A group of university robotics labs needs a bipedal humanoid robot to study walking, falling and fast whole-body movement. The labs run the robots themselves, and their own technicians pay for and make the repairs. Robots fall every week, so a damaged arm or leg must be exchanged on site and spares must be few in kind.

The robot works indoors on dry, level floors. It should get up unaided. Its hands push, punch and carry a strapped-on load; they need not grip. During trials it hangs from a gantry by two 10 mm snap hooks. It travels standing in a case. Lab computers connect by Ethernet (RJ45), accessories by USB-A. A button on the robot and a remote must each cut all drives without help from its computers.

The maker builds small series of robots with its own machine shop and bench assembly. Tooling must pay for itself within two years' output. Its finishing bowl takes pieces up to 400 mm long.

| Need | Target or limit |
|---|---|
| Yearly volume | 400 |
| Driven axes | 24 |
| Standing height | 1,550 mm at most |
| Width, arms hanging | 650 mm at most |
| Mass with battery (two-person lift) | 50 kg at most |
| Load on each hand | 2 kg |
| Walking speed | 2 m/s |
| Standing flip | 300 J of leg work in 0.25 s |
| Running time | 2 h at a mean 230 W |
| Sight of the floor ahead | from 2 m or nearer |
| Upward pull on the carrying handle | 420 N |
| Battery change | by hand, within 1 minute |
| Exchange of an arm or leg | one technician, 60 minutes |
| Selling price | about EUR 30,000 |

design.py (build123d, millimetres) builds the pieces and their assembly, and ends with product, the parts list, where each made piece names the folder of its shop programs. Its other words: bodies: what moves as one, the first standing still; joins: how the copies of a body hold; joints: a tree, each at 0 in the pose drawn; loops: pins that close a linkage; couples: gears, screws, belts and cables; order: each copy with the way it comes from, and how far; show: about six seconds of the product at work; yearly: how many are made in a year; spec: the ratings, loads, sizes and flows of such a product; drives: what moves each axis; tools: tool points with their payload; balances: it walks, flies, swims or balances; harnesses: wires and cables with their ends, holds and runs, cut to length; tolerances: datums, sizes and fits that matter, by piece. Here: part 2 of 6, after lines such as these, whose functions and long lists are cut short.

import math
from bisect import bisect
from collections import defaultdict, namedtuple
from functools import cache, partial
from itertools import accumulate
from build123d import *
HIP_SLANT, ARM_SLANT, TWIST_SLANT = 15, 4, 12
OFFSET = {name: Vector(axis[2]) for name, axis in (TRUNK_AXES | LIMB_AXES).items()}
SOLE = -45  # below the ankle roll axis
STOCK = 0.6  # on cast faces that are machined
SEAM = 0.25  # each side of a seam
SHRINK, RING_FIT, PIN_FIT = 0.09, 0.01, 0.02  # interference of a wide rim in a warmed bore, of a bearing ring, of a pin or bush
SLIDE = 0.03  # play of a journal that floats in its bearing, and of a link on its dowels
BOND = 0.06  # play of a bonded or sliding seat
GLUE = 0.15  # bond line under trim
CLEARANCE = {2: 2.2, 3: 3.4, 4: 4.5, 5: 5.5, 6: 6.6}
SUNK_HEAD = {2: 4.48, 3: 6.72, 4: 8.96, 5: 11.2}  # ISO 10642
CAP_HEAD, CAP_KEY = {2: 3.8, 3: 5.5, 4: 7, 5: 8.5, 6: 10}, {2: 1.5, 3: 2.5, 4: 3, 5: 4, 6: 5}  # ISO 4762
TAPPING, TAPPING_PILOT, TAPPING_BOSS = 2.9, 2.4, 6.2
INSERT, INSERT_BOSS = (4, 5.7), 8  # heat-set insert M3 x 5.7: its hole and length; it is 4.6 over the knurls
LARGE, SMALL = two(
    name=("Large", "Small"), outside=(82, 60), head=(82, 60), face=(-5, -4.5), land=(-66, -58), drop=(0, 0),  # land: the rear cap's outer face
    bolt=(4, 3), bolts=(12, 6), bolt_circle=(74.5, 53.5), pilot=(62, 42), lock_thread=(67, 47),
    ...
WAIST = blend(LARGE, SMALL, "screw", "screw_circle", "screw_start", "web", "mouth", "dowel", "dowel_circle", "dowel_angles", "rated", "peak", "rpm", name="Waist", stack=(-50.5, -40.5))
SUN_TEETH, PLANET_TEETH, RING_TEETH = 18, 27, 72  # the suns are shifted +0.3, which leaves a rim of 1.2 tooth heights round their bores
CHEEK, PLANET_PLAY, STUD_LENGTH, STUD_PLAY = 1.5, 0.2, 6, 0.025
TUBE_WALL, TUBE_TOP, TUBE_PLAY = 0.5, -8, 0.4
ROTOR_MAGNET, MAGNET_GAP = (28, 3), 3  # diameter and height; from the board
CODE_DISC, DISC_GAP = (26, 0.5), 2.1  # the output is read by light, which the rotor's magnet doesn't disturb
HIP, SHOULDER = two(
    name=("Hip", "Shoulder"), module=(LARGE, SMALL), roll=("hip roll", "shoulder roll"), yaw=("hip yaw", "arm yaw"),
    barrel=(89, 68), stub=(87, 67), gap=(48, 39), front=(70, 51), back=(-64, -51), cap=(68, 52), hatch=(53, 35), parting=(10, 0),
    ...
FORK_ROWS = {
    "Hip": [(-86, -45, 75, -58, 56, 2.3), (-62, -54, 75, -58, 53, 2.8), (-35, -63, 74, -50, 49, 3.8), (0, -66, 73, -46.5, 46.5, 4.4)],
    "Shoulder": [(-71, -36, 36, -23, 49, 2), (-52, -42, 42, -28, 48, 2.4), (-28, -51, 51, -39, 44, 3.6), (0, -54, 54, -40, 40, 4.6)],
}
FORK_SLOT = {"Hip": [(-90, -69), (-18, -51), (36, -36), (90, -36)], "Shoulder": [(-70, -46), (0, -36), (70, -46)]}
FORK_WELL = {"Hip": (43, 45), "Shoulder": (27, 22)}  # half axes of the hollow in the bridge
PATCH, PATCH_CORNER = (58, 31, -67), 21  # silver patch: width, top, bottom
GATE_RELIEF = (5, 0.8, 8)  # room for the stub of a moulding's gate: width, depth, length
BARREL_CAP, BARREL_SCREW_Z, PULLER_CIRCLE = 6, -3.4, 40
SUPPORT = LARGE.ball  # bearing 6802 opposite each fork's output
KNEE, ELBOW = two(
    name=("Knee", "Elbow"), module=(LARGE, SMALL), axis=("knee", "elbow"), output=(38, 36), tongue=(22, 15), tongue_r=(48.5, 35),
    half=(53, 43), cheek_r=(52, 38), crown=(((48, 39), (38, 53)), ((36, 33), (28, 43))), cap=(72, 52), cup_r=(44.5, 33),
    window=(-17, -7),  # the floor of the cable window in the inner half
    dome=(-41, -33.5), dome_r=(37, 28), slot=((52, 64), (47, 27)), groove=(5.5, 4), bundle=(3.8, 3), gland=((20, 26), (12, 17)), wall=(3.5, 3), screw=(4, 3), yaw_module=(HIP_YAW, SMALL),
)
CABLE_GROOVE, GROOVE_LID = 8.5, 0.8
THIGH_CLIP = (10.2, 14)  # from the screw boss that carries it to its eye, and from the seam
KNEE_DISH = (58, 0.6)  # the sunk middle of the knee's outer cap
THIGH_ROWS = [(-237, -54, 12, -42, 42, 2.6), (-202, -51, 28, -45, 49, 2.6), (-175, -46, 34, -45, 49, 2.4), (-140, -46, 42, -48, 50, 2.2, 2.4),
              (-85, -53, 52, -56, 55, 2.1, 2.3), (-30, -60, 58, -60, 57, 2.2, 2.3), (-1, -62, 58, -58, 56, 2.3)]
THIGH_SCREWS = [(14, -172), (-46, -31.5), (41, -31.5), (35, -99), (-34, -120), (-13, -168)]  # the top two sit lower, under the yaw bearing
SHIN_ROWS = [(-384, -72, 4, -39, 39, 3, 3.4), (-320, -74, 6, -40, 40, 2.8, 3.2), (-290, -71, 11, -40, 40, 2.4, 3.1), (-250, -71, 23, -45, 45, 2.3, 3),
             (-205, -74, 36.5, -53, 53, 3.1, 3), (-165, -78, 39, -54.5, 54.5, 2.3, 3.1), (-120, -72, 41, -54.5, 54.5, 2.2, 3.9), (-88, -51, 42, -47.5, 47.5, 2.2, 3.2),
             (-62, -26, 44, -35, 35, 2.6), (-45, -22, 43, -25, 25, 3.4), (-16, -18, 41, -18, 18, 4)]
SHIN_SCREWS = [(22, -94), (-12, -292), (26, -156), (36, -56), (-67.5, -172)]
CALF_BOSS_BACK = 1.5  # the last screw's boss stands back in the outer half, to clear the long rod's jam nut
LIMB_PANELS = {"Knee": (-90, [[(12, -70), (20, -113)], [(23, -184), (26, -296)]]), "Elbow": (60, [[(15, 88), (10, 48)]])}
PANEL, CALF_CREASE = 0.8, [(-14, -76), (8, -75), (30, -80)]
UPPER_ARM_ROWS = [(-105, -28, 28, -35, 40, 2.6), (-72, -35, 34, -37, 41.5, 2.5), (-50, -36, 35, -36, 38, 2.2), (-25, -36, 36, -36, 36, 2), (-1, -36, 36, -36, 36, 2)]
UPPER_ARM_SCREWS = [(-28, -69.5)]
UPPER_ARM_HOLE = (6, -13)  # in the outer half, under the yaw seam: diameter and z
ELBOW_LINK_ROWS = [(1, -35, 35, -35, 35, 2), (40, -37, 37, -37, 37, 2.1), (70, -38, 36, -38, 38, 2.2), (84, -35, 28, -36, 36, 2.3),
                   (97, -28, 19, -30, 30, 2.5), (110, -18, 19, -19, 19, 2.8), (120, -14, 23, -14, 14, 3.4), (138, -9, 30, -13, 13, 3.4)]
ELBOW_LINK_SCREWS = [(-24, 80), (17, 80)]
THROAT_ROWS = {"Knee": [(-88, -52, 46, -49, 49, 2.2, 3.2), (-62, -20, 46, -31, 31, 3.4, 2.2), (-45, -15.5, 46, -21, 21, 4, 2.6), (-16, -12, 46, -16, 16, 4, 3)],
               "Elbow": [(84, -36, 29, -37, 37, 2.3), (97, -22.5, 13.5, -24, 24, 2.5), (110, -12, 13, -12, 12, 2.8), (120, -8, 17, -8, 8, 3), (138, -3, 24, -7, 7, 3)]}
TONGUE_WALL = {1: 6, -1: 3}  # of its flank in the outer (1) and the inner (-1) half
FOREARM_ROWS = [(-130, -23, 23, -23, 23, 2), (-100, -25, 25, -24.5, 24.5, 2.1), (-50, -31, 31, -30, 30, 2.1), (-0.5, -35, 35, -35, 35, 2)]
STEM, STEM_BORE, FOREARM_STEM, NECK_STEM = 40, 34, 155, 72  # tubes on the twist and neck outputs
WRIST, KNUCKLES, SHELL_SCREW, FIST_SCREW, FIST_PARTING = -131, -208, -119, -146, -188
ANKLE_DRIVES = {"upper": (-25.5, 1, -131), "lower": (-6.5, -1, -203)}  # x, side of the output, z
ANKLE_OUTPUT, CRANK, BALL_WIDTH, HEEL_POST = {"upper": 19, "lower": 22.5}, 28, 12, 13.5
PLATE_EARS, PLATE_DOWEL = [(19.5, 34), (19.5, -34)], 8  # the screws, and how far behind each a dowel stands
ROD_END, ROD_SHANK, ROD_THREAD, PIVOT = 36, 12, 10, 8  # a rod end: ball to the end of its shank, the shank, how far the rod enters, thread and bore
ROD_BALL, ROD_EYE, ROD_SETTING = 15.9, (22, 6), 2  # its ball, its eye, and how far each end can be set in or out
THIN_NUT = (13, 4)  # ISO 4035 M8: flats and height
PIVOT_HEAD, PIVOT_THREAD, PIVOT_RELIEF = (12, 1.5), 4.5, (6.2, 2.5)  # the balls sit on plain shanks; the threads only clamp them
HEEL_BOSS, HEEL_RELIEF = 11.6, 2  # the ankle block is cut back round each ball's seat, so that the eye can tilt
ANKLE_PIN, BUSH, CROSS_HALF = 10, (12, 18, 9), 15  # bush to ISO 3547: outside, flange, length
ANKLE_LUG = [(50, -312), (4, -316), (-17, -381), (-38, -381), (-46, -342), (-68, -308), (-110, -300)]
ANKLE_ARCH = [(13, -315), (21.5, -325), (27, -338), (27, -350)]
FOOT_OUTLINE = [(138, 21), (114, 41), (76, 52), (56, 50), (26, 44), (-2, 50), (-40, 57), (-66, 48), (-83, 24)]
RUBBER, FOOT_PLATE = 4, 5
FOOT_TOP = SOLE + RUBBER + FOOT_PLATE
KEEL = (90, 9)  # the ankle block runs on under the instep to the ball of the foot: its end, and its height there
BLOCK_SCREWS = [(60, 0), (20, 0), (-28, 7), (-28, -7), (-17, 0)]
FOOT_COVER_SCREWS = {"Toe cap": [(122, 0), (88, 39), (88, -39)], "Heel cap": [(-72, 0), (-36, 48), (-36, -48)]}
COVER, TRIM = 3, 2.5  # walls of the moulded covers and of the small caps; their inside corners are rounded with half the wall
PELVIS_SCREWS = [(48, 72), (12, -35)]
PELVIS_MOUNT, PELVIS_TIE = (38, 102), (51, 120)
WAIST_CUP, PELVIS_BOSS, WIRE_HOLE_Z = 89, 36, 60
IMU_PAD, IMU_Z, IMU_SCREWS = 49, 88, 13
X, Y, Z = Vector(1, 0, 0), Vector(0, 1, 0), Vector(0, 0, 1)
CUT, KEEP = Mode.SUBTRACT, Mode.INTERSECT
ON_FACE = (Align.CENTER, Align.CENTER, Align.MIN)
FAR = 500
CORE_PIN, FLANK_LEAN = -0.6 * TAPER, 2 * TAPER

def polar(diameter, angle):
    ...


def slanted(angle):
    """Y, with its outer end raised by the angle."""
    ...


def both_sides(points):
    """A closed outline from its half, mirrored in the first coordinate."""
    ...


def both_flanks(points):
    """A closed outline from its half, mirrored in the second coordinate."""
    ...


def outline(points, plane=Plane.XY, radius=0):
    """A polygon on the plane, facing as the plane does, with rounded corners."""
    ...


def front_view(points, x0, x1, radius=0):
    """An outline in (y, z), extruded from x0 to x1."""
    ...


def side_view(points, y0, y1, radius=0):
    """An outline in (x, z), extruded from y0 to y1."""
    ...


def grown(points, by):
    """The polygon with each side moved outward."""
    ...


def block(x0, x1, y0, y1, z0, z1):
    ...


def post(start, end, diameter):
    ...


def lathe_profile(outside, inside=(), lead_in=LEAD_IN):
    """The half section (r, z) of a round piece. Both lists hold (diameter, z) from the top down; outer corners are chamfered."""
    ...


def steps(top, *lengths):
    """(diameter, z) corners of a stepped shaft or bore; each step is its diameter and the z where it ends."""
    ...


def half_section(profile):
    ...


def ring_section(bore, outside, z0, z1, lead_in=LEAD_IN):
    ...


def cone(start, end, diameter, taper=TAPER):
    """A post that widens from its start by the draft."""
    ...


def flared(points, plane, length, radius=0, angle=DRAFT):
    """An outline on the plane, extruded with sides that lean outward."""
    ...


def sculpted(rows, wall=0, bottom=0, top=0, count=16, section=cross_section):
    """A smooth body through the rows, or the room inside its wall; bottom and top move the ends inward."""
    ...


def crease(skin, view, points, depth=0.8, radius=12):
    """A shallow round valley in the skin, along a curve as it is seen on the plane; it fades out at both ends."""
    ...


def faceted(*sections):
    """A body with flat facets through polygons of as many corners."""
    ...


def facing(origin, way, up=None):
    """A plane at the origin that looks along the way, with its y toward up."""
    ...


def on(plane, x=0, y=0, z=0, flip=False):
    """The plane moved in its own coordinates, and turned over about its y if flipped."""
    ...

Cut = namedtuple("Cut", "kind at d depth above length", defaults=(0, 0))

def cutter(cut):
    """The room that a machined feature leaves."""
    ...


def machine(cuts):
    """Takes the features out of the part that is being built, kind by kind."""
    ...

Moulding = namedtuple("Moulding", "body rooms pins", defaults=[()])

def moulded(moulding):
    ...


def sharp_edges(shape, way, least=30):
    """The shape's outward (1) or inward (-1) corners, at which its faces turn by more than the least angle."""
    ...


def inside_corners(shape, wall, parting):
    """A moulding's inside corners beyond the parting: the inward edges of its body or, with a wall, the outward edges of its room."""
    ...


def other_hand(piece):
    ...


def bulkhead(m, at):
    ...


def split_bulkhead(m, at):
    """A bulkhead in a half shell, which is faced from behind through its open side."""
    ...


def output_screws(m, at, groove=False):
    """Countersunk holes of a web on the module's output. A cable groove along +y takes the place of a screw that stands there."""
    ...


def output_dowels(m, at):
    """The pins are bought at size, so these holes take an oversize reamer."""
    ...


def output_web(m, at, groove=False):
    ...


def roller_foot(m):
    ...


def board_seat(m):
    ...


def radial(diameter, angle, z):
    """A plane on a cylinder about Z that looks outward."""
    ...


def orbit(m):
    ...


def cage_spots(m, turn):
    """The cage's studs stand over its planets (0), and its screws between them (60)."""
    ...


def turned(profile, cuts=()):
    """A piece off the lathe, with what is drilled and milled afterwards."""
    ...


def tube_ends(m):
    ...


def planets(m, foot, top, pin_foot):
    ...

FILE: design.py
def make_output_planets(m):
    """The second stage: a steel cage of two cheeks and three pillars, which holds each planet's pin at both ends.
    Three screws draw it up to the carrier with retaining compound on the faces, which grip 190 N m (small: 60); three close studs clock it and take harder shocks."""
    face, (foot, top), screw = roller_foot(m), m.second_stage, m.cage_screw[0]
    upper, lower = top + PLANET_PLAY, foot - PLANET_PLAY
    with BuildPart() as stage:
        revolve(half_section(lathe_profile(steps(face, (m.flange, face - 0.5), (m.cage, upper)), steps(face, (m.tube + 1, upper)), 0)), Axis.Z)
        revolve(ring_section(m.gear_module * (SUN_TEETH + 5), m.cage, lower - CHEEK, lower, 0), Axis.Z)
        add(planets(m, foot, top, lower))
        with Locations((0, 0, lower)), PolarLocations((m.cage - m.stud) / 2 - 0.5, 3, m.planet_angles[0] + 60):
            Box(m.stud, 1.5 * m.stud, upper - lower, align=ON_FACE)
        with Locations(*cage_spots(m, 0)):
            add(turned(lathe_profile(steps(face + STUD_LENGTH, (m.stud - STUD_PLAY, face - 1)))))
        for d, start, end in ((CLEARANCE[screw], upper, face), (CAP_HEAD[screw] + 0.4, lower - CHEEK, lower)):
            add([post((x, y, start), (x, y, end), d) for x, y in cage_spots(m, 60)], mode=CUT)
    return stage.part


def make_input_planets(m):
    """The first stage: three planets on their carrier, which is one with the second sun."""
    sun, top, (foot, under) = m.gear_module * SUN_TEETH - 0.2, m.second_stage[1], m.first_stage
    plate = under + PLANET_PLAY
    with BuildPart() as stage:
        revolve(half_section(lathe_profile(steps(top, (sun, plate + CHEEK), (orbit(m) + m.planet_pin + 3, plate)), steps(top, (m.tube + TUBE_PLAY, plate)), 0)), Axis.Z)
        add(planets(m, foot, under, foot))
    return stage.part


def make_sun_gear(m):
    top, foot = m.first_stage[1], m.shield - 8.5
    outside = steps(top, (m.gear_module * SUN_TEETH - 0.2, m.shield - 0.5), (m.sun_sleeve - BOND, foot))
    return turned(lathe_profile(outside, steps(top, (m.tube + TUBE_PLAY, foot)), 0))


def make_rotor_magnet(m):
    """The module's only encoder magnet; it ends flush with the rotor shaft."""
    (diameter, height), foot = ROTOR_MAGNET, board_seat(m) + MAGNET_GAP
    with BuildPart() as magnet:
        revolve(ring_section(m.ball[0] + BOND, diameter, foot, foot + height), Axis.Z)
    return magnet.part


def make_code_disc(m):
    """Its hub ends flush with the cable tube."""
    (diameter, thickness), face, (end, _) = CODE_DISC, board_seat(m) + DISC_GAP, tube_ends(m)
    return turned(lathe_profile(steps(face + thickness, (diameter, face), (m.tube + 2, end)), steps(face + thickness, (m.tube + BOND, end)), 0))


def make_inner_ring(sizes, share=0.32):
    bore, outside, width = sizes
    with BuildPart() as ring:
        revolve(ring_section(bore, bore + share * (outside - bore), 0, width), Axis.Z)
    return ring.part


def make_outer_ring(sizes, share=0.32):
    bore, outside, width = sizes
    with BuildPart() as ring:
        revolve(ring_section(bore + share * (outside - bore) + 0.1, outside, 0, width), Axis.Z)
    return ring.part


# ================================================================ standard parts
def make_sunk_screw(d, length):
    """ISO 10642"""
    with BuildPart() as screw:
        revolve(half_section([(0, 0), (SUNK_HEAD[d] / 2, 0), (d / 2, (d - SUNK_HEAD[d]) / 2), (d / 2, -length), (0, -length)]), Axis.Z)
        with BuildSketch():
            RegularPolygon((d + 1) / 4, 6, major_radius=False)
        extrude(amount=-0.44 * d, mode=CUT)
    return screw.part


def make_cap_screw(d, length):
    """ISO 4762"""
    with BuildPart() as screw:
        revolve(half_section(lathe_profile(steps(d, (CAP_HEAD[d], 0), (d, -length)), lead_in=0)), Axis.Z)
        with BuildSketch(Plane.XY.offset(d)):
            RegularPolygon(CAP_KEY[d] / 2, 6, major_radius=False)
        extrude(amount=-0.55 * d, mode=CUT)
    return screw.part


def make_thin_nut(d, flats, height):
    with BuildPart() as nut:
        with BuildSketch():
            RegularPolygon(flats / 2, 6, major_radius=False)
            Circle(d / 2, mode=CUT)
        extrude(amount=height)
        revolve(half_section(lathe_profile([(flats - 0.1, height), (1.2 * flats, 0.75 * height), (1.2 * flats, 0.25 * height), (flats - 0.1, 0)], lead_in=0)), Axis.Z, mode=KEEP)
    return nut.part


def make_tapping_screw(length):
    with BuildPart() as screw:
        revolve(half_section([(0, 2.4), (1.8, 2.4), (2.75, 1.4), (2.75, 0), (TAPPING / 2, 0), (TAPPING / 2, 2.3 - length), (0.3, -length), (0, -length)]), Axis.Z)
        with BuildSketch(Plane.XY.offset(2.4)):
            Rectangle(3, 0.7)
            Rectangle(0.7, 3)
        extrude(amount=-1.3, mode=CUT)
    return screw.part


def make_insert():
    diameter, length = INSERT
    return turned([(1.5, 0), (diameter / 2, 0), (diameter / 2, -length), (1.5, -length)])


def make_dowel_sleeve(j):
    with BuildPart() as sleeve:
        revolve(ring_section(j.screw + 0.3, j.screw + 2 + RING_FIT, -SLEEVE / 2, SLEEVE / 2), Axis.Z)
    return sleeve.part


def make_dowel(d, length):
    """ISO 2338. It is m6 and grips in a hole reamed H7; both are drawn at their nominal size"""
    return turned(lathe_profile(steps(length, (d, 0))))


def make_pull_dowel(j):
    """An m6 dowel whose outer end is tapped and stands proud in the fork's pocket. It is drawn with a screw before the limb comes off."""
    length, thread, depth = j.pull_dowel
    return turned(lathe_profile(steps(length, (j.module.dowel + RING_FIT, 0))), [Cut("hole", on(Plane.XY, z=length), thread, depth)])


# ================================================================ hip and shoulder, about the middle of the roll axis
def stub_face(j):
    """Where the barrel sits on the pitch module's output; its y points to the roll module's driver."""
    return facing(-OFFSET[j.roll], Y, -X)


def roll_housing(j):
    return facing((j.gap, 0, 0), X, -OFFSET[j.roll] if j is HIP else (0, -1, 1))


def roll_output(j):
    return facing((j.gap, 0, 0), X, -Z)


def yaw_output(j):
    return facing(OFFSET[j.yaw], Z, X)


@cache
def barrel_skin(j):
    face = stub_face(j).origin
    with BuildPart() as skin:
        with BuildSketch(Plane.YZ):
            Circle(j.barrel / 2)
        extrude(amount=j.gap - 1, both=True)
        chamfer(skin.edges().filter_by(GeomType.CIRCLE), 0.8)
        if j is HIP:
            add(post(face - Y * STOCK, (0, 0, 0), j.stub))
        else:  # the stub runs out in a dome over the barrel
            with BuildSketch(Plane.XY.offset(face.Z)) as dome:
                with BuildLine():
                    Polyline((0, 10), (0, face.Y - STOCK), (j.stub / 2, face.Y - STOCK), (j.stub / 2, 10 - j.stub / 2))
                    RadiusArc((0, 10), (j.stub / 2, 10 - j.stub / 2), j.stub / 2)
                make_face()
            revolve(axis=Axis(face, Y))
    return skin.part


def barrel_window(j, less=0):
    """The window through which the barrel is screwed to the pitch output."""
    reach = OFFSET[j.roll].Y + j.barrel / 2 - j.module.web
    return Cut("slot", on(stub_face(j), z=j.module.web + less), j.hatch - 2 * less, 0, reach, 8 if j is HIP else 10)


def shoulder_core():
    """It hollows the shoulder barrel's heavy dome, and leaves stock in the window."""
    return cutter(barrel_window(SHOULDER, STOCK)._replace(above=FAR))


def barrel_casting(j):
    m = j.module
    with BuildPart() as barrel:
        add(barrel_skin(j))
        add(post((-j.gap, 0, 0), (j.gap + m.face - STOCK, 0, 0), m.outside + 1), mode=CUT)
        if j is SHOULDER:
            add(shoulder_core(), mode=CUT)
    return barrel.part


def barrel_end(j):
    return facing((1 - j.gap, 0, 0), -X, -Y if j is HIP else -Z)


def barrel_screw_cuts(j, end=None):
    """Two screws through the wall hold the cap, which slides out for service."""
    return [Cut("sunk", Plane((end or barrel_end(j)).location * radial(j.barrel, a, BARREL_SCREW_Z).location), 2, 3.5) for a in j.end_screws]


def tie_post_tap(j):
    """The bundle that twists in the pitch module is tied to a post here, before it goes on to the roll module's plug."""
    return Cut("tap", on(stub_face(j), 0, j.tie_post[0], j.module.web), 3, j.module.web + 1.5)


def barrel_cuts(j):
    m, at, stub = j.module, roll_housing(j), stub_face(j)
    return [Cut("pocket", on(at, z=m.face, flip=True), m.outside + 0.6, 0, STOCK), Cut("seat", barrel_end(j), m.outside + 3, BARREL_CAP),
            *bulkhead(m, at), Cut("pocket", on(stub, flip=True), j.stub + 2, 0, STOCK),
            barrel_window(j), *output_web(m, stub), tie_post_tap(j)]


def make_barrel(j):
    with BuildPart() as barrel:
        add(barrel_casting(j))
        machine(barrel_cuts(j) + barrel_screw_cuts(j))
    return barrel.part


def make_barrel_hatch(j):
    """It shuts the barrel's window."""
    with BuildPart() as hatch:
        add(cutter(barrel_window(j)._replace(d=j.hatch - 2 * GLUE)))
        add(barrel_skin(j), mode=KEEP)
        add(post((-j.gap, 0, 0), (j.gap, 0, 0), j.module.outside + 2 * GLUE), mode=CUT)
        split(bisect_by=facing((0, 0.5, 0), Y))
    return hatch.part


def barrel_cap_profile(j):
    return lathe_profile(steps(0, (j.module.outside + 3 - SLIDE, -BARREL_CAP)), steps(0, (SUPPORT[1] - RING_FIT, -SUPPORT[2]), (SUPPORT[1] - 3, -BARREL_CAP)))


def puller_cuts():
    return [Cut("tap", on(Plane.XY, *polar(PULLER_CIRCLE, a)), 4, BARREL_CAP + 1.5) for a in (0, 180)]


def barrel_cap_taps(j):
    return [Cut("tap", radial(j.module.outside + 3 - SLIDE, a, BARREL_SCREW_Z), 2, 4.8) for a in j.end_screws]


def make_barrel_cap(j):
    return turned(barrel_cap_profile(j), puller_cuts() + barrel_cap_taps(j))


def trunnion_reach(j):
    """From the trunnion's outer face to the support bearing."""
    return 1 - j.gap - j.back - j.lid if j in (HIP, SHOULDER) else j.half + j.dome - 1 - SUPPORT[2]


def trunnion_profile(j):
    """Its journal floats in the bearing. At hip and shoulder it is screwed on, so that the limb comes off; at knee and elbow it stays in its half shell."""
    reach, rim = trunnion_reach(j), j.cap - BOND if j in (HIP, SHOULDER) else j.cap + SHRINK
    collar = [(SUPPORT[0] + 2.5, 0.5 - reach)] * (j is not ELBOW)
    return lathe_profile([(j.cap - 2, 0), *steps(-0.6, (rim, -3), *collar, (SUPPORT[0] - SLIDE, -reach - SUPPORT[2]))])


def cap_screw_cuts(j):
    return [Cut("sunk", on(Plane.XY, *polar(j.cap_screws, a)), 3, 4) for a in range(45, 360, 90)]


def make_trunnion_cap(j):
    return turned(trunnion_profile(j), cap_screw_cuts(j) if j in (HIP, SHOULDER) else ())


def cheek_cap_profile(j):
    return lathe_profile([(j.cap - 2, 0), *steps(-0.6, (j.cap - BOND, -2))], lead_in=0)


def cheek_cap_cuts(j):
    return cap_screw_cuts(j) if j is SHOULDER else [Cut("pocket", Plane.XY, *KNEE_DISH)] * (j is KNEE)


def make_cheek_cap(j):
    return turned(cheek_cap_profile(j), cheek_cap_cuts(j))


def fork_opening(j):
    """The room between the cheeks, and the well over the yaw output."""
    slot, foot, cheek = FORK_SLOT[j.name], OFFSET[j.yaw], j.gap - STOCK
    with BuildPart() as room:
        add(front_view([*slot, (slot[-1][0], 120), (slot[0][0], 120)], -j.gap, cheek))
        add(post((-j.gap, 0, 0), (cheek, 0, 0), j.barrel + 3))
        with BuildSketch(Plane.XY.offset(foot.Z + j.yaw_module.web + STOCK * (j is SHOULDER))), Locations((0, foot.Y)):
            Ellipse(*FORK_WELL[j.name])
        extrude(amount=-foot.Z)
        if j is SHOULDER:  # a ramp for the cable
            add(side_view([(cheek, -30), (cheek, -46), (21, -64), (21, -30)], -3, 12))
    return room.part


def fork_pocket(j, less=0):
    """The pocket in the front cheek, which holds the screws and the cable."""
    at = on(roll_output(j), z=j.module.web + less)
    if j is HIP:
        return Cut("slot", at, PATCH[0] - 5 - 2 * less, 0, j.front - j.gap + 2, -PATCH[2] - PATCH[0] / 2)
    return Cut("pocket", at, j.cap - 16 - 2 * less, 0, j.front - j.gap + 2)


@cache
def fork_casting(j):
    *rows, (_, back, front, _, radius, full) = FORK_ROWS[j.name]
    crown = [(radius * math.sin(t), back + 22 * (t / 1.5) ** 5, front - 22 * (t / 1.5) ** 5, -radius * math.cos(t), radius * math.cos(t), full) for t in (0, 0.3, 0.6, 0.9, 1.2, 1.45)]
    with BuildPart() as fork:
        add(sculpted([*rows, *crown], bottom=-STOCK, count=22))
        add(fork_opening(j), mode=CUT)
        add(cutter(fork_pocket(j, STOCK)), mode=CUT)
        add(post((j.back - 9, 0, 0), (-j.gap - 4, 0, 0), j.cap_screws - 9), mode=CUT)
    return fork.part


def fork_cheek(j):
    """The face that sits on the roll output is milled down to the bridge."""
    slope = HIP_SLANT * (j is HIP)
    return Cut("flank", facing((j.gap, 0, 0), slanted(90 + slope), X), 20, j.barrel / 2 - 0.7, FORK_ROWS[j.name][-1][4], 1.7 * j.barrel)


def fork_cable_way(j):
    """The passage from the front cheek's pocket into the well; the shoulder's begins in a notch for the plug."""
    if j is HIP:
        return [Cut("pocket", facing((56, 0, -57), (5, 0, 2)), 10, 22, 3)]
    return [Cut("slot", fork_pocket(j).at, 13, 0, 6, 16.5), Cut("hole", facing((48.5, 0, -20.5), (13, -2, 20)), 6, 24)]


def fork_cuts(j):
    m, foot = j.module, yaw_output(j)
    front, back = facing((j.front, 0, 0), X, -Z), facing((j.back, 0, 0), -X)
    width, top, bottom = PATCH
    recess = Cut("recess", on(front, y=-(top + bottom) / 2), width, 2, 6, top - bottom) if j is HIP else Cut("pocket", front, j.cap, 2, 4)
    wide, deep, long = GATE_RELIEF
    relief = [Cut("slot", facing((j.front - 2, -long / 2, bottom + wide / 2), X, Y), wide, deep, 0, long)] * (j is HIP)
    floor = [Cut("pocket", on(foot, z=j.yaw_module.web), j.yaw_module.flange, 0, STOCK)] * (j is SHOULDER)  # the hip's stays as cast round its countersinks
    return [Cut("pocket", on(foot, flip=True), 2.2 * FORK_ROWS[j.name][0][4] + 8, 0, STOCK), *floor, *output_web(j.yaw_module, foot),
            fork_cheek(j), recess, fork_pocket(j), *relief, *output_web(m, roll_output(j)), Cut("seat", back, j.cap, 3 + j.lid, 4), Cut("pocket", facing((-j.gap - 4, 0, 0), -X), 20, 5), *fork_cable_way(j),
            *(Cut("tap", on(front, *screw.at.origin - Z * 2), 3, 6.8) for screw in cap_screw_cuts(j) if j is SHOULDER),
            *(Cut("tap", on(back, *screw.at.origin - Z * (3 + j.lid)), 3, 6) for screw in cap_screw_cuts(j))]


@cache
def make_fork(j, hand="left"):
    if hand == "right":
        return other_hand(make_fork(j, "left"))
    with BuildPart() as fork:
        add(fork_casting(j))
        machine(fork_cuts(j))
    return fork.part


def hip_patch():
    def shape(wall):
        width, top, bottom = PATCH
        with BuildPart() as patch:
            for z, less in ((-2 - wall, GLUE + wall), (2.5 - wall / 2, 0.3 + wall), (4.5 - wall, 3 + wall / 2)):
                with BuildSketch(Plane.XY.offset(z)), Locations((0, -(top + bottom) / 2)):
                    RectangleRounded(width - 2 * less, top - bottom - 2 * less, PATCH_CORNER - less)
            loft(ruled=True)
            if wall:
                fillet(inside_corners(patch.part, wall, Plane.XY.offset(-2)), TRIM / 2)
        return patch.part

    return Moulding(shape(0), [shape(TRIM)])


def make_hip_patch():
    return moulded(hip_patch())


# ================================================================ thigh and upper arm: two cast half shells
YAW_HOUSING = {"Knee": Plane.XY, "Elbow": Plane.XY.rotated((0, 0, -60))}  # the arm's plugs lie clear of its screw boss
UPPER = {"Knee": (THIGH_ROWS, THIGH_SCREWS), "Elbow": (UPPER_ARM_ROWS, UPPER_ARM_SCREWS)}
TWIST_FRAME = Location(OFFSET["forearm twist"], (0, -TWIST_SLANT, 0))
TWIST_HOUSING = on(Plane(TWIST_FRAME), flip=True)
LOWER = {"Knee": (SHIN_ROWS, SHIN_SCREWS, Location()), "Elbow": (ELBOW_LINK_ROWS, ELBOW_LINK_SCREWS, TWIST_FRAME)}
HALVES = {"outer": 1, "inner": -1}
SEAM_GRIP, SEAM_SCREW = 8, 20  # from the seam to the heads of the screws across it, and their length
SLEEVE = 8  # the first two screws of a limb pass through dowel sleeves of this length, which line up its halves


def drum(centre, profile):
    """A body of revolution about Y; the profile is (r, y) from one end to the other."""
    face = outline([(0, profile[0][1]), *profile, (0, profile[-1][1])])
    return Solid.revolve(face, 360, Axis.Y).rotate(Axis.Y, 70).translate(centre)


def cheeks(j):
    (r1, y1), (r2, y2) = j.crown
    with BuildPart() as both:
        with BuildSketch(Plane(OFFSET[j.axis], x_dir=-Z, z_dir=X)):
            with BuildLine():
                Polyline((r2, y2), (0, y2), (0, -y2), (r2, -y2))
                Line((j.cheek_r, -j.tongue - 5), (j.cheek_r, j.tongue + 5))
                for way in (1, -1):
                    ThreePointArc((j.cheek_r, way * (j.tongue + 5)), (r1, way * y1), (r2, way * y2))
            make_face()
        revolve(axis=Axis(OFFSET[j.axis], Y))
    return both.part


def tongue_slot(j):
    (x, _, z), (front, back), half = OFFSET[j.axis], j.slot, j.tongue + 1
    with BuildPart() as slot:
        add(side_view([(x + 150, z + front), (x + 10, z + front), (x - 10, z + back), (x - 150, z + back), (x - 150, z - 120), (x + 150, z - 120)], -half, half))
        add(post((x, -half, z), (x, half, z), 2 * j.cheek_r + 1))
    return slot.part


def half_of(whole, way, screws, j):
    """One side of a hollow limb, with the pads on which it meets the other."""
    with BuildPart() as half:
        add(whole)
        split(bisect_by=facing(Y * way * SEAM, Y * way))
        add([post(spot - Y * way * STOCK, spot + Y * way, 2 * j.screw + 1) for spot in screws])
    return half.part


def sleeve_cuts(j, way, screws):
    """The sleeves are fast in the outer half, and the inner half slides onto them."""
    return [Cut("ream", facing(spot, -Y * way), j.screw + 2 + SLIDE * (way < 0), SLEEVE / 2 + 0.2) for spot in screws[:2]]


def seam_cuts(j, way, screws):
    pads = [*(Cut("pocket", facing(spot, -Y * way), 2 * j.screw + 3, 0, STOCK) for spot in screws), *sleeve_cuts(j, way, screws)]
    if way > 0:
        return [*pads, *(Cut("tap", facing(spot, -Y), j.screw, SEAM_SCREW - SEAM_GRIP + 1.5) for spot in screws)]
    heads = [facing(spot - Y * SEAM_GRIP, -Y) for spot in screws]
    return [*pads, *(Cut("pocket", at, 2 * j.screw + 0.5, 0, 11 * j.screw - 2) for at in heads), *(Cut("hole", at, CLEARANCE[j.screw], SEAM_GRIP + 1) for at in heads)]


def on_side(cuts, way):
    return [cut for cut in cuts if cut.at.origin.Y * way > -1]


def upper_screws(j):
    return [Vector(x, 0, z) for x, z in UPPER[j.name][1]]


def hinge_output(j):
    return facing(OFFSET[j.axis] + Y * j.output, Y, Z)


@cache
def upper_limb(j):
    """The hollow thigh or upper arm as cast, both halves in one."""
    rows, inside = UPPER[j.name][0], j.cup_r + 1.2
    with BuildPart() as room:
        add(sculpted(rows, j.wall, bottom=j.cheek_r - 15, top=STOCK - j.yaw_module.face - 1))
        add(drum(OFFSET[j.axis], [(inside - 1.5, j.output - STOCK), (inside, j.output - 3), (j.cheek_r - 3, j.tongue), (j.cheek_r - 3, -j.tongue),
                                  (inside, j.dome + 5), (j.dome_r + 1.5, j.dome - 3.5)]))
        add([post(spot - Y * 90, spot + Y * 90, 2 * j.screw + 5) for spot in upper_screws(j)], mode=CUT)
    with BuildPart() as limb:
        add(sculpted(rows))
        add(cheeks(j))
        add(room.part, mode=CUT)
        add(tongue_slot(j), mode=CUT)
    return limb.part


def upper_casting(j, half):
    return half_of(upper_limb(j), HALVES[half], upper_screws(j), j)


def upper_cuts(j, half):
    m, way, at = j.module, HALVES[half], hinge_output(j)
    outside = facing(OFFSET[j.axis] + Y * way * j.half, Y * way)
    cuts = [*seam_cuts(j, way, upper_screws(j)), *on_side(split_bulkhead(j.yaw_module, YAW_HOUSING[j.name]), way)]
    if way < 0:
        return [*cuts, Cut("seat", outside, j.cap, 3), Cut("pocket", on(outside, z=-3), j.cap - 12, j.half + j.dome - 5)]
    if j is ELBOW:
        cuts.append(Cut("hole", facing((0, UPPER_ARM_ROWS[-1][4], UPPER_ARM_HOLE[1]), Y), UPPER_ARM_HOLE[0], j.wall + 1, 0.3))
    return [*cuts, Cut("pocket", on(at, flip=True), 2 * j.cup_r - 2, 0, STOCK), Cut("slot", on(at, flip=True), CABLE_GROOVE, j.groove, STOCK, j.cup_r + 2),
            Cut("pocket", outside, j.cap, 2), Cut("pocket", on(outside, z=-2), j.cap - 8, j.half - 2 - j.output - m.web),
            Cut("slot", on(at, z=m.web), CABLE_GROOVE, 2, 0, j.cap / 2 - 9), *output_web(m, at, groove=True)]


@cache
def make_upper_half(j, half, hand="left"):
    if hand == "right":
        return other_hand(make_upper_half(j, half, "left"))
    with BuildPart() as shell:
        add(upper_casting(j, half))
        machine(upper_cuts(j, half))
    return shell.part


def gland_middle(j):
    return Vector(0, sum(j.gland) / 2, GROOVE_LID + 0.1 + j.bundle / 2)


def make_groove_cover(j):
    """About the hinge's output. It shuts the cheek's cable groove against the link that turns past it, and its gland grips the bundle where the twist ends."""
    half, (start, end), middle = CABLE_GROOVE / 2 - GLUE, j.gland, gland_middle(j)
    with BuildPart() as cover:
        add([block(-half, half, start, j.cup_r - 2, 0, GROOVE_LID), block(-half, half, start, end, 0, GROOVE_LID + j.bundle + 1)])
        add(post(middle - Y * (end - start) / 2, middle + Y * (end - start) / 2, j.bundle), mode=CUT)
    return cover.part


def thigh_clip_seat():
    return Plane(upper_screws(KNEE)[4] + Y * THIGH_CLIP[1], x_dir=-Y, z_dir=Z)


def make_thigh_clip():
    """A saddle on one of the thigh's screw bosses, with an eye that grips the bundle below the yaw module's plug."""
    boss, eye = 2 * KNEE.screw + 5 + 2 * GLUE, Y * THIGH_CLIP[0]
    with BuildPart() as clip:
        add([post(X * -4, X * 4, boss + 3), post(eye - Z * 3, eye + Z * 3, KNEE.bundle + 3.6)])
        add([post(X * -4, X * 4, boss), post(eye - Z * 3, eye + Z * 3, KNEE.bundle)], mode=CUT)
        split(bisect_by=facing(Y * -1, Y))
    return clip.part


# ================================================================ shin and elbow link: two cast half shells
def lower_screws(j):
    _, screws, frame = LOWER[j.name]
    return [(frame * Pos(x, 0, z)).position for x, z in screws]


def hinge_housing(j):
    """The knee or elbow module, clocked so that the lead of one socket runs straight into the limb."""
    return facing(Y * j.output, Y, (math.sin(math.radians(30)), 0, -math.cos(math.radians(30))))


def ankle_housing(drive):
    x, way, z = ANKLE_DRIVES[drive]
    return facing((x, way * ANKLE_OUTPUT[drive], z), Y * way, -X)


def plate_seats(drive):
    """Where an ankle module's plate bears on its two bosses, seen from the seam."""
    return [on(ankle_housing(drive), across, -ahead, -1, True) for ahead, across in PLATE_EARS]


def plate_dowels(drive):
    return [Cut("ream", on(seat, y=PLATE_DOWEL), 4, 5) for seat in plate_seats(drive)]


def ankle_opening():
    """What is cut from the shin's foot: all but a lug on each side."""
    with BuildPart() as opening:
        add(side_view([*ANKLE_LUG, (ANKLE_LUG[-1][0], -450), (ANKLE_LUG[0][0], -450)], -120, 120, 7))
        add(front_view(both_sides(ANKLE_ARCH), -14, 20))
    return opening.part


def throat_lining(j):
    """What the outer half's wall gains under the tongue."""
    rows = THROAT_ROWS[j.name]
    return block(-90, 90, 0, 90, rows[0][0] + 1, rows[-1][0] - 1) - sculpted(rows, count=8)

@cache
def lower_limb(j):
    """The hollow shin or elbow link as cast, both halves in one."""
    (rows, _, frame), m, centre = LOWER[j.name], j.module, Vector()
    cup, bore, hub, top = j.cup_r, m.outside / 2 + 0.5, SUPPORT[1] / 2 + 4, j.output - 1
    with BuildPart() as room:
        add(frame * (sculpted(rows, j.wall, bottom=-2, top=2) if j is KNEE else sculpted(rows, j.wall, bottom=STOCK - SMALL.face - 1, top=2)))
        add(frame * throat_lining(j), mode=CUT)
        add([post(Y * way * (j.tongue - wall), Y * way * 90, 2 * j.cheek_r + 9) for way, wall in TONGUE_WALL.items()], mode=CUT)
        add(drum(centre, [(bore, j.output + m.face - STOCK), (bore, j.dome + 7), (j.dome_r - 1, j.dome)]))
        *spots, last = lower_screws(j)
        add([post(spot - Y * 90, spot + Y * 90, 2 * j.screw + 5) for spot in (*spots, last - X * CALF_BOSS_BACK * (j is KNEE))], mode=CUT)
        if j is KNEE:
            add(post(last - Y * 90, last, 2 * j.screw + 5), mode=CUT)
            add([cutter(Cut("slot", at, 10, 50, STOCK - 0.01, PLATE_DOWEL)) for drive in ANKLE_DRIVES for at in plate_seats(drive)], mode=CUT)
            add([post(OFFSET["ankle pitch"] + Y * way * (CROSS_HALF + 9 - STOCK), OFFSET["ankle pitch"] + Y * way * 60, 19) for way in (1, -1)], mode=CUT)
    with BuildPart() as limb:
        add(frame * sculpted(rows))
        reach, panels = LIMB_PANELS[j.name]
        add([frame * (front_view(both_sides(panel), 0, reach, 4) & sculpted(rows, -PANEL)) for panel in panels])
        if j is KNEE:
            add(crease(sculpted(rows), Plane.XZ, CALF_CREASE, 1, 6), mode=CUT)
        add([post(Y * way * (j.tongue - 0.3), Y * way * 90, 2 * j.cheek_r + 3) for way in (1, -1)], mode=CUT)
        add(drum(centre, [(cup - 1.5, top), (cup, top - 2), (cup, j.tongue), (j.tongue_r - 1.5, j.tongue), (j.tongue_r, j.tongue - 3), (j.tongue_r, 3 - j.tongue),
                          (j.tongue_r - 1.5, -j.tongue), (cup, -j.tongue), (cup, j.dome + 6), (j.dome_r, j.dome - 2.5), (hub, j.dome - 2.5), (hub, j.dome - 1 - SUPPORT[2])]))
        add(room.part, mode=CUT)
        if j is KNEE:
            add(ankle_opening(), mode=CUT)
    return limb.part


def lower_casting(j, half):
    return half_of(lower_limb(j), HALVES[half], lower_screws(j), j)


def support_seat(j):
    return facing(Y * (j.dome - 1 - SUPPORT[2]), -Y)


def lower_cuts(j, half):
    m, way, at = j.module, HALVES[half], hinge_housing(j)
    cuts = seam_cuts(j, way, lower_screws(j))
    if way > 0:
        cuts += [Cut("pocket", on(at, z=m.face, flip=True), m.outside + 0.6, 0, STOCK), *bulkhead(m, at)]
    else:
        window = facing((-4, j.window, -m.outside / 2), -Y, X)
        cuts += [Cut("seat", support_seat(j), SUPPORT[1] - RING_FIT, SUPPORT[2]), Cut("pocket", on(support_seat(j), z=-SUPPORT[2]), SUPPORT[1] - 4, 2), Cut("slot", window, 11, 0, 3 + j.window - j.dome, 8)]
    if j is ELBOW:
        return cuts + on_side(split_bulkhead(SMALL, TWIST_HOUSING), way)
    lug = facing(OFFSET["ankle pitch"] + Y * way * (CROSS_HALF + 9), -Y * way)
    seats = plate_seats(drive := "upper" if way > 0 else "lower")
    cuts += [*(Cut("slot", seat, 12, 0, STOCK, PLATE_DOWEL) for seat in seats), *(Cut("tap", seat, 4, 8) for seat in seats), *plate_dowels(drive)]
    return [*cuts, Cut("pocket", lug, 23, 0, STOCK), Cut("seat", lug, BUSH[0], BUSH[2])]


@cache
def make_lower_half(j, half, hand="left"):
    if hand == "right":
        return other_hand(make_lower_half(j, half, "left"))
    with BuildPart() as shell:
        add(lower_casting(j, half))
        machine(lower_cuts(j, half))
    return shell.part


# ================================================================ ankle linkage and foot
# A flat piece: its outline, corner radius, underside, top, windows (outlines) and machined features.
Flat = namedtuple("Flat", "points radius foot top windows cuts")


def flat_piece(flat):
    with BuildPart() as part:
        extrude(outline(flat.points, Plane.XY.offset(flat.foot), flat.radius), flat.top - flat.foot)
        for window in flat.windows:
            extrude(outline(window, Plane.XY.offset(flat.foot), flat.radius), flat.top - flat.foot, mode=CUT)
        machine(flat.cuts)
    return part.part


def ankle_plate():
    """About its module's output face."""
    (ahead, across), _ = PLATE_EARS
    points = both_sides([(13, 32), (32, 13), (across + 6, -ahead + 3), (across + 4, -ahead - 6), (13, -32)])
    ears = [Cut("hole", on(Plane.XY, u, -v, -1), CLEARANCE[4], 4.5) for v, u in PLATE_EARS]
    dowels = [Cut("ream", on(ear.at, y=PLATE_DOWEL), 4 + SLIDE, 4.5) for ear in ears]
    return Flat(points, 5, SMALL.face, -1, [], [*bulkhead(SMALL, Plane.XY), *ears, *dowels])


def make_ankle_plate():
    return flat_piece(ankle_plate())


def crank():
    """About its module's output face; the arm points along +y."""
    points = both_sides([(6, CRANK + 8.5), (18, 4), (18, -8), (8, -18)])
    screws = [*output_screws(SMALL, Plane.XY), *output_dowels(SMALL, Plane.XY)]
    reliefs = [Cut("pocket", on(Plane.XY, x, y, 6), d, 6 - SMALL.web) for x, y, d in ((0, 0, 42), (16, 22, 16), (-16, 22, 16))]
    stud = [Cut("ream", on(Plane.XY, 0, CRANK, 6), PIVOT, 7), Cut("pocket", on(Plane.XY, 0, CRANK, 0, True), PIVOT_HEAD[0] + 0.4, PIVOT_HEAD[1])]
    return Flat(points, 5, 0, 6, [], [*reliefs, *screws, *stud])


def make_crank():
    return flat_piece(crank())


def pivot_end(face):
    """The thread and relief of a pivot whose ball ends at z = face."""
    relief, width = PIVOT_RELIEF
    return steps(face + PIVOT_THREAD - 0.2, (PIVOT, face - 0.2), (relief, face - 0.2 - width))


def crank_stud_profile():
    """It is pressed through the steel crank from behind. Its nut clamps ball and crank with 12 kN, which stay shut to 25 N m; a rod's 3.3 kN gives 20."""
    end, (head, height) = pivot_end(6 + BALL_WIDTH), PIVOT_HEAD
    shank = lathe_profile([*end, *steps(end[-1][1], (PIVOT, 6)), (PIVOT + PIN_FIT, 5.5), (PIVOT + PIN_FIT, height)])[:-4]
    return [*shank, ((PIVOT + PIN_FIT) / 2, height), (head / 2, height), (head / 2, 0), (0, 0), (0, end[0][1])]


def make_crank_stud():
    return turned(crank_stud_profile())


def heel_pin_profile():
    """One pin passes the ankle block and both balls."""
    end = pivot_end(HEEL_POST + BALL_WIDTH)
    half = [*end, (PIVOT, end[-1][1])]
    return lathe_profile([*half, *((d, -z) for d, z in reversed(half))])


def make_heel_pin():
    return turned(heel_pin_profile())


def crank_ball(drive):
    """The middle of the rod's upper end in the shin, with the sole square to it."""
    return on(ankle_housing(drive), 0, CRANK, 6 + BALL_WIDTH / 2).origin


def heel_ball(drive):
    return Vector(-CRANK, ANKLE_DRIVES[drive][1] * (HEEL_POST + BALL_WIDTH / 2), -OFFSET["ankle roll"].Z)


def rod_length(drive):
    return round((crank_ball(drive) - OFFSET["ankle pitch"] - OFFSET["ankle roll"] - heel_ball(drive)).length)


def push_rod_profile(drive):
    """Threaded at both ends. Its length is set in a jig, by half turns, and two jam nuts lock the eyes in line."""
    (relief, width), shank = PIVOT_RELIEF, rod_length(drive) / 2 - ROD_END
    run_out = shank - THIN_NUT[1] - ROD_SETTING
    half = [*steps(shank + ROD_THREAD, (PIVOT, run_out), (relief, run_out - width)), (PIVOT, run_out - width)]
    return lathe_profile([*half, *((d, -z) for d, z in reversed(half))])


def make_push_rod(drive):
    return turned(push_rod_profile(drive))


ROD_END_THREAD = (0, 0, -ROD_END), (0, 0, ROD_THREAD + ROD_SETTING - ROD_END)


def make_rod_end():
    """Female rod end M8 about its ball: bore, ball and length of ISO 12240-4, with the narrow eye of a wide-angle type. The shank points along -z."""
    diameter, width = ROD_EYE
    with BuildPart() as eye:
        with BuildSketch() as section:
            Rectangle(diameter / 2, width, align=(Align.MIN, Align.CENTER))
            chamfer(section.vertices().group_by(Axis.X)[-1], 0.5)
            Circle(ROD_BALL / 2 + SLIDE, mode=CUT)
        revolve(axis=Axis.Y)
        revolve(half_section(lathe_profile([(5.4, -9), (5.8, -20.5), (10, -23.5), (ROD_SHANK, -31), (ROD_SHANK, -ROD_END)], lead_in=0)), Axis.Z)
        add(side_view(both_sides([(6, -8.5), (3.5, -22)]), -2.4, 2.4))
        add(post(*ROD_END_THREAD, PIVOT), mode=CUT)
    return eye.part


def make_rod_ball():
    """Its necks let the eye tilt 24 degrees, and end in broad faces."""
    with BuildPart() as ball:
        Sphere(ROD_BALL / 2)
        Cylinder(5.5, BALL_WIDTH)
        Box(ROD_BALL + 1, ROD_BALL + 1, BALL_WIDTH, mode=KEEP)
        Hole(PIVOT / 2)
    return ball.part


def ankle_cross():
    """Seen along the roll axis, which is its z; the pitch axis is its x. The roll pin is pressed in hard; the pitch pin is shut in by the shin."""
    drop, wide = OFFSET["ankle roll"].Z, CROSS_HALF + 7.9
    points = both_sides([(wide, 8), (wide, -8), (9, -8), (9, drop - 9)])
    bores = [Cut("seat", on(Plane.XY, 0, drop, 9), ANKLE_PIN - PIN_FIT, 18.5), Cut("ream", facing((wide, 0, 0), X), ANKLE_PIN, 2 * wide + 1)]
    return Flat(points, 3.5, -9, 9, [], bores)


def make_ankle_cross():
    return flat_piece(ankle_cross())


def make_bush():
    """Flanged plain bearing; the flange's seat is z = 0."""
    outside, flange, length = BUSH
    return turned(lathe_profile(steps(1, (flange, 0), (outside + PIN_FIT, 1 - length)), steps(1, (ANKLE_PIN + 0.04, 1 - length))))


LUG = 10.1  # from the middle of the cross to each lug of the ankle block


def ankle_block():
    """Seen from the side: its y is the foot's z. Its keel backs the foot plate under the forefoot."""
    pin, heel, (nose, height) = -OFFSET["ankle roll"].Z, -CRANK - PIVOT, KEEL
    points = [(nose, FOOT_TOP), (nose, FOOT_TOP + height), (LUG + 10, -15), (LUG + 10, 12), (LUG, 12), (LUG, -16), (-LUG, -16), (-LUG, 12),
              (-CRANK + 9, 12), (-CRANK + 5.5, pin + 7.5), (heel, pin + 7.5), (heel, FOOT_TOP)]
    cuts = [Cut("ream", on(Plane.XY, -CRANK, pin, HEEL_POST), PIVOT + SLIDE, 2 * HEEL_POST + 1), Cut("ream", facing((heel, 0, 0), -X), BUSH[0], LUG + 11 - heel)]
    seats = [facing((-CRANK, pin, way * HEEL_POST), Z * way, polar(2, a)) for way in (1, -1) for a in range(0, 360, 60)]
    cuts += [Cut("slot", on(seat, HEEL_BOSS / 2 + 4, -5), 8, HEEL_RELIEF, 0, 10) for seat in seats]
    return Flat(points, 3.2, -HEEL_POST, HEEL_POST, [], cuts + [Cut("tap", facing((x, FOOT_TOP, y), -Y), 4, 9) for x, y in BLOCK_SCREWS])


def make_ankle_block():
    return flat_piece(ankle_block())


def foot_plate():
    under = Plane((0, 0, SOLE + RUBBER), x_dir=X, z_dir=-Z)
    cuts = [Cut("sunk", on(under, x, y), 4, FOOT_PLATE + 1) for x, y in BLOCK_SCREWS]
    for x, y in sum(FOOT_COVER_SCREWS.values(), []):
        cuts += [Cut("pocket", on(under, x, y), 6.5, 3), Cut("hole", on(under, x, y, -3), CLEARANCE[3], 3)]
    return Flat(grown(both_flanks(FOOT_OUTLINE), -3), 8, SOLE + RUBBER, FOOT_TOP, [], cuts)


def make_foot_plate():
    return flat_piece(foot_plate())


def sole():
    return Flat(grown(both_flanks(FOOT_OUTLINE), -3), 8, SOLE, SOLE + RUBBER, [], [])


def make_sole():
    return flat_piece(sole())


def shoe_cap(name, line, top, slope):
    """A hollow cap on the foot's rim, inside the line and under the slope."""
    def shape(wall):
        rings = ((0, FOOT_TOP - wall), (1, top - 13 - wall / 2), (12 - wall / 2, top - wall))
        with BuildPart() as cap:
            add(faceted(*(outline(grown(both_flanks(FOOT_OUTLINE), -wall - by), Plane.XY.offset(z)) for by, z in rings)))
            add(flared(grown(line, -wall - 0.7), Plane.XY, SOLE), mode=KEEP)
            add(side_view(grown(slope, wall), -70, 70), mode=CUT)
            if wall:
                offset(amount=wall - TRIM)
            else:
                fillet(sharp_edges(cap.part, -1), TRIM / 2)
        return cap.part

    posts = [cone((x, y, FOOT_TOP), (x, y, 0), TAPPING_BOSS) - pilot for (x, y), pilot in zip(FOOT_COVER_SCREWS[name], foot_pilots(name, 40))]
    return Moulding(shape(0), [shape(TRIM + TRIM / 2) - posts])


TOE_LINE = both_flanks([(150, 70), (40, 70), (62, 36), (96, 27), (106, 16)])
HEEL_LINE = both_flanks([(-100, 70), (8, 70), (-16, 42), (-48, 40), (-60, 22)])


def foot_pilots(cover, depth):
    return [cone((x, y, FOOT_TOP - 1), (x, y, FOOT_TOP + depth), TAPPING_PILOT, CORE_PIN) for x, y in FOOT_COVER_SCREWS[cover]]


def toe_cap():
    return shoe_cap("Toe cap", TOE_LINE, -7, [(96, -6), (142, -22), (142, 0), (96, 0)])


def make_toe_cap():
    return moulded(toe_cap())


def heel_cap():
    return shoe_cap("Heel cap", HEEL_LINE, -6, [(-44, -5), (12, -27), (12, 0), (-44, 0)])


def make_heel_cap():
    return moulded(heel_cap())


def instep():
    """The rubber middle of the shoe: low flanks beside the ankle, and a tongue that rises into the shin's opening."""
    def arch(x, half, crest, top, wall=0):
        points = both_sides([(half - wall, FOOT_TOP - wall), (half - wall - (1.2 if wall else 0.5), -21), (crest - wall / 2, top - wall)])
        return outline(points, Plane.YZ.offset(x))

    arches = [(28, 39, 10, 37), (42, 40, 13, 32), (52, 41, 15, 14), (108, 34, 15, -9)]
    floor = Plane.XY.offset(FOOT_TOP - 1)
    with BuildPart() as body:
        add(flared(grown(both_flanks(FOOT_OUTLINE), -3), Plane.XY.offset(-22), FOOT_TOP + 22, 8))
        add(faceted(*(arch(*row) for row in arches)))
        add([flared(grown(line, 0.2), floor, 60) for line in (TOE_LINE, HEEL_LINE)], mode=CUT)
        add(flared(both_flanks([(29, 36), (-44, 34), (-55, 20)]), floor, 80, 4), mode=CUT)
    room = faceted(*(arch(x - 4, 31, crest, top, 4) for x, _, crest, top in arches[:3]), arch(96, 23, 14, -6, 4)).split(facing((95, 0, FOOT_TOP), (-1, 0, -0.1)))
    return Moulding(body.part, [room])


def make_instep():
    return moulded(instep())


# ================================================================ forearm and fist, about the twist output
TWIST_OUTPUT = on(Plane.XY, flip=True)


def stem_profile(length):
    """A tube whose floor is screwed to a small module's output."""
    return lathe_profile(steps(length, (STEM, 0)), [(STEM_BORE, length), (STEM_BORE, SMALL.web), *steps(SMALL.web, (SMALL.mouth - 2, 0))], 0)


def forearm_stem_cuts():
    cross = [Cut("tap", facing((way * STEM / 2, 0, -z), X * way), 3, 5) for way, z in ((1, FIST_SCREW), (-1, FIST_SCREW), (-1, SHELL_SCREW))]
    return [*output_screws(SMALL, Plane.XY), *cross]


def make_forearm_stem():
    return turned(stem_profile(FOREARM_STEM), forearm_stem_cuts())


def forearm_recesses():
    """A panel, and the hole for the head of the screw at the wrist."""
    panel = flared(both_sides([(8, -34), (7, -72)]), Plane.YZ.offset(20), 40, 3) - sculpted(FOREARM_ROWS, 1, count=8)
    return [panel, cone((15, 0, SHELL_SCREW), (60, 0, SHELL_SCREW), CAP_HEAD[3] + 0.2) - sculpted(FOREARM_ROWS, 2.5, bottom=-1, top=-1, count=8)]


def forearm_shell():
    """Four ribs centre it on the stem."""
    top, middle = FOREARM_ROWS[-1][0], STEM / 2 + GLUE
    with BuildPart() as room:
        add(sculpted(FOREARM_ROWS, 2.5, bottom=-1, top=-1, count=8))
        with PolarLocations(0, 4, 45):
            add(faceted(*(outline(both_flanks([(40, half), (r, half)]), Plane.XY.offset(z)) for z, r, half in ((top - 10, middle + 1.1, 0.5), (WRIST - 1, middle - 0.1, 1.7)))), mode=CUT)
    return Moulding(sculpted(FOREARM_ROWS, count=8) - forearm_recesses(), [room.part])


def make_forearm_shell():
    return moulded(forearm_shell())


def fist():
    """A closed rubber hand with its back toward +y and its thumb toward +x."""
    with BuildPart() as body:
        for z, width, palm, back in ((WRIST, 23, -23, 22), (-148, 33, -24, 22.3), (FIST_PARTING, 35, -25, 23)):
            with BuildSketch(Plane.XY.offset(z)), Locations((0, (palm + back) / 2)):
                RectangleRounded(2 * width, back - palm, 12)
        loft(ruled=True)
        for z, width, palm, back in ((-166, 27, -31, 10), (-171, 30, -36, 12), (FIST_PARTING, 31, -38, 20), (-203, 30, -31, 18), (KNUCKLES, 26, -22, 12)):  # fingers
            with BuildSketch(Plane.XY.offset(z)), Locations((0, (palm + back) / 2)):
                RectangleRounded(2 * width, back - palm, 5)
        loft(ruled=True)
        for z, x, width, palm in ((-140, 25, 8, -16), (-160, 29, 17, -41), (FIST_PARTING, 29, 19, -43), (-194, 28, 12, -37)):  # thumb
            with BuildSketch(Plane.XY.offset(z)), Locations((x, palm / 2 - 3)):
                RectangleRounded(width, -palm - 6, 0.4 * width)
        loft(ruled=True)
        add([faceted(*(outline([(x - 2, y - 8), (x + 2, y - 8), (x, y)], Plane.XY.offset(z)) for z, y in ((-165, -26), (-171, -32), (FIST_PARTING, -34), (-203, -27), (KNUCKLES - 1, -17)))) for x in (-15.5, 0, 15.5)], mode=CUT)
        add(turned([(0, WRIST), (STEM / 2 + 0.5, WRIST), (STEM / 2 + 0.05, -FOREARM_STEM), (15, -FOREARM_STEM), (13.5, FIST_PARTING), (0, FIST_PARTING)]), mode=CUT)
        add(fist_screw_holes(), mode=CUT)
    return Moulding(body.part, [cone(Z * FIST_PARTING, Z * (KNUCKLES + 12), 27, -0.1)])


def fist_screw_holes():
    return [post((way * 18, 0, FIST_SCREW), (way * 25, 0, FIST_SCREW), CLEARANCE[3]) + cone((way * 24, 0, FIST_SCREW), (way * 60, 0, FIST_SCREW), 6.5) for way in (1, -1)]


def make_fist(hand="left"):
    return other_hand(make_fist()) if hand == "right" else moulded(fist())


FIST_BACK = Plane((0, 22, WRIST), x_dir=-X, z_dir=(0, WRIST - FIST_PARTING, 1))


def fist_plate():
    """The guard on the back of the hand, with its knob at the wrist."""
    def shape(wall):
        plate = both_sides([(12, -1), (31, -21), (33, -61)])
        with BuildPart() as guard:
            loft([outline(grown(plate, by - wall), Plane.XY.offset(z), 8 + by - wall) for z, by in ((-wall, 0), (3 - wall / 2, -0.2), (7 - wall, wall / 2 - 4))], ruled=True)
            if wall:
                fillet(inside_corners(guard.part, wall, Plane.XY), TRIM / 2)
            with Locations((0, -15, 1)):
                Cone(12 - wall, 9 - wall / 2, 11 - wall, align=ON_FACE)
            fillet(inside_corners(guard.part, wall, Plane.XY), TRIM / 2)
        return guard.part

    return Moulding(shape(0), [shape(TRIM)])


def make_fist_plate():
    return moulded(fist_plate())


# ================================================================ pelvis
def mirrored(plane):
    """The plane on the right side, for a piece that is symmetric about its own x = 0."""
    def across(v):
        return Vector(v.X, -v.Y, v.Z)

    return Plane(across(plane.origin), x_dir=-across(plane.x_dir), z_dir=across(plane.z_dir))


HIP_HOUSING = facing(OFFSET["hip pitch"], slanted(-HIP_SLANT), slanted(90 - HIP_SLANT) * math.cos(math.radians(30)) + X * math.sin(math.radians(30)))
WAIST_HOUSING = facing(OFFSET["waist"], Z, X)
SHOULDER_HOUSING = facing(OFFSET["shoulder pitch"], slanted(ARM_SLANT), X)
NECK_HOUSING = facing(OFFSET["neck"], Z, X)
PELVIS_MODULES = [(LARGE, HIP_HOUSING), (LARGE, mirrored(HIP_HOUSING)), (WAIST, WAIST_HOUSING)]


def left_and_right(spots):
    return [(way * y, z) for y, z in spots for way in (1, -1)]


def hip_cups(diameter, start, shape=post):
    """Two slanted cylinders that meet in a mitre on the centre plane."""
    cup = shape(on(HIP_HOUSING, z=start).origin, on(HIP_HOUSING, z=-95).origin, diameter).split(facing((0, 0, 0), Y))
    return [cup, cup.mirror(Plane.XZ)]


@cache
def pelvis_frame_casting():
    """The front half; turned about Z it is the back half."""
    top = OFFSET["waist"].Z
    with BuildPart() as frame:
        add(hip_cups(HIP.barrel, -1))
        add(post((0, 0, 30), (0, 0, top - 1), WAIST_CUP))
        add([post((-1, y, z), (SEAM_GRIP + 6 * (y < 0), y, z), 14) for y, z in left_and_right(PELVIS_SCREWS)])
        add([post((-1, y, z), (PELVIS_BOSS, y, z), 11) for y, z in left_and_right([PELVIS_MOUNT])])
        add(front_view(both_sides([(IMU_SCREWS + 5, IMU_Z + 6), (IMU_SCREWS + 5, IMU_Z - 6)]), 0, IMU_PAD + STOCK, 4))
        add(hip_cups(LARGE.outside + 1, LARGE.face - STOCK), mode=CUT)
        add(post((0, 0, 30), (0, 0, top + WAIST.face - STOCK), WAIST.outside + 1.4), mode=CUT)
        split(bisect_by=facing(X * SEAM, X))
        add([post((-STOCK, y, z), (1, y, z), 9) for y, z in left_and_right(PELVIS_SCREWS)])
    return frame.part


def pelvis_frame_cuts():
    cuts = [Cut("pocket", facing((0, y, z), -X), 11, 0, STOCK) for y, z in left_and_right(PELVIS_SCREWS)]
    cuts += [Cut("hole", facing((0, y, z), -X), CLEARANCE[4], SEAM_GRIP + 1) for y, z in PELVIS_SCREWS]
    cuts += [Cut("tap", facing((0, -y, z), -X), 4, SEAM_GRIP + 2) for y, z in PELVIS_SCREWS]
    cuts += [Cut("tap", facing((PELVIS_BOSS, y, z), X), 3, 7) for y, z in left_and_right([PELVIS_MOUNT])]
    cuts += [Cut("pocket", facing((IMU_PAD, 0, IMU_Z), X), 42, 0, STOCK), Cut("pocket", facing((WAIST_CUP / 2, 0, WIRE_HOLE_Z), X), 12, 6, 1)]
    cuts += [Cut("tap", facing((IMU_PAD, way * IMU_SCREWS, IMU_Z), X), 3, 7) for way in (1, -1)]
    return cuts + [cut for m, at in PELVIS_MODULES for cut in split_bulkhead(m, at) if cut.at.origin.X > -1]
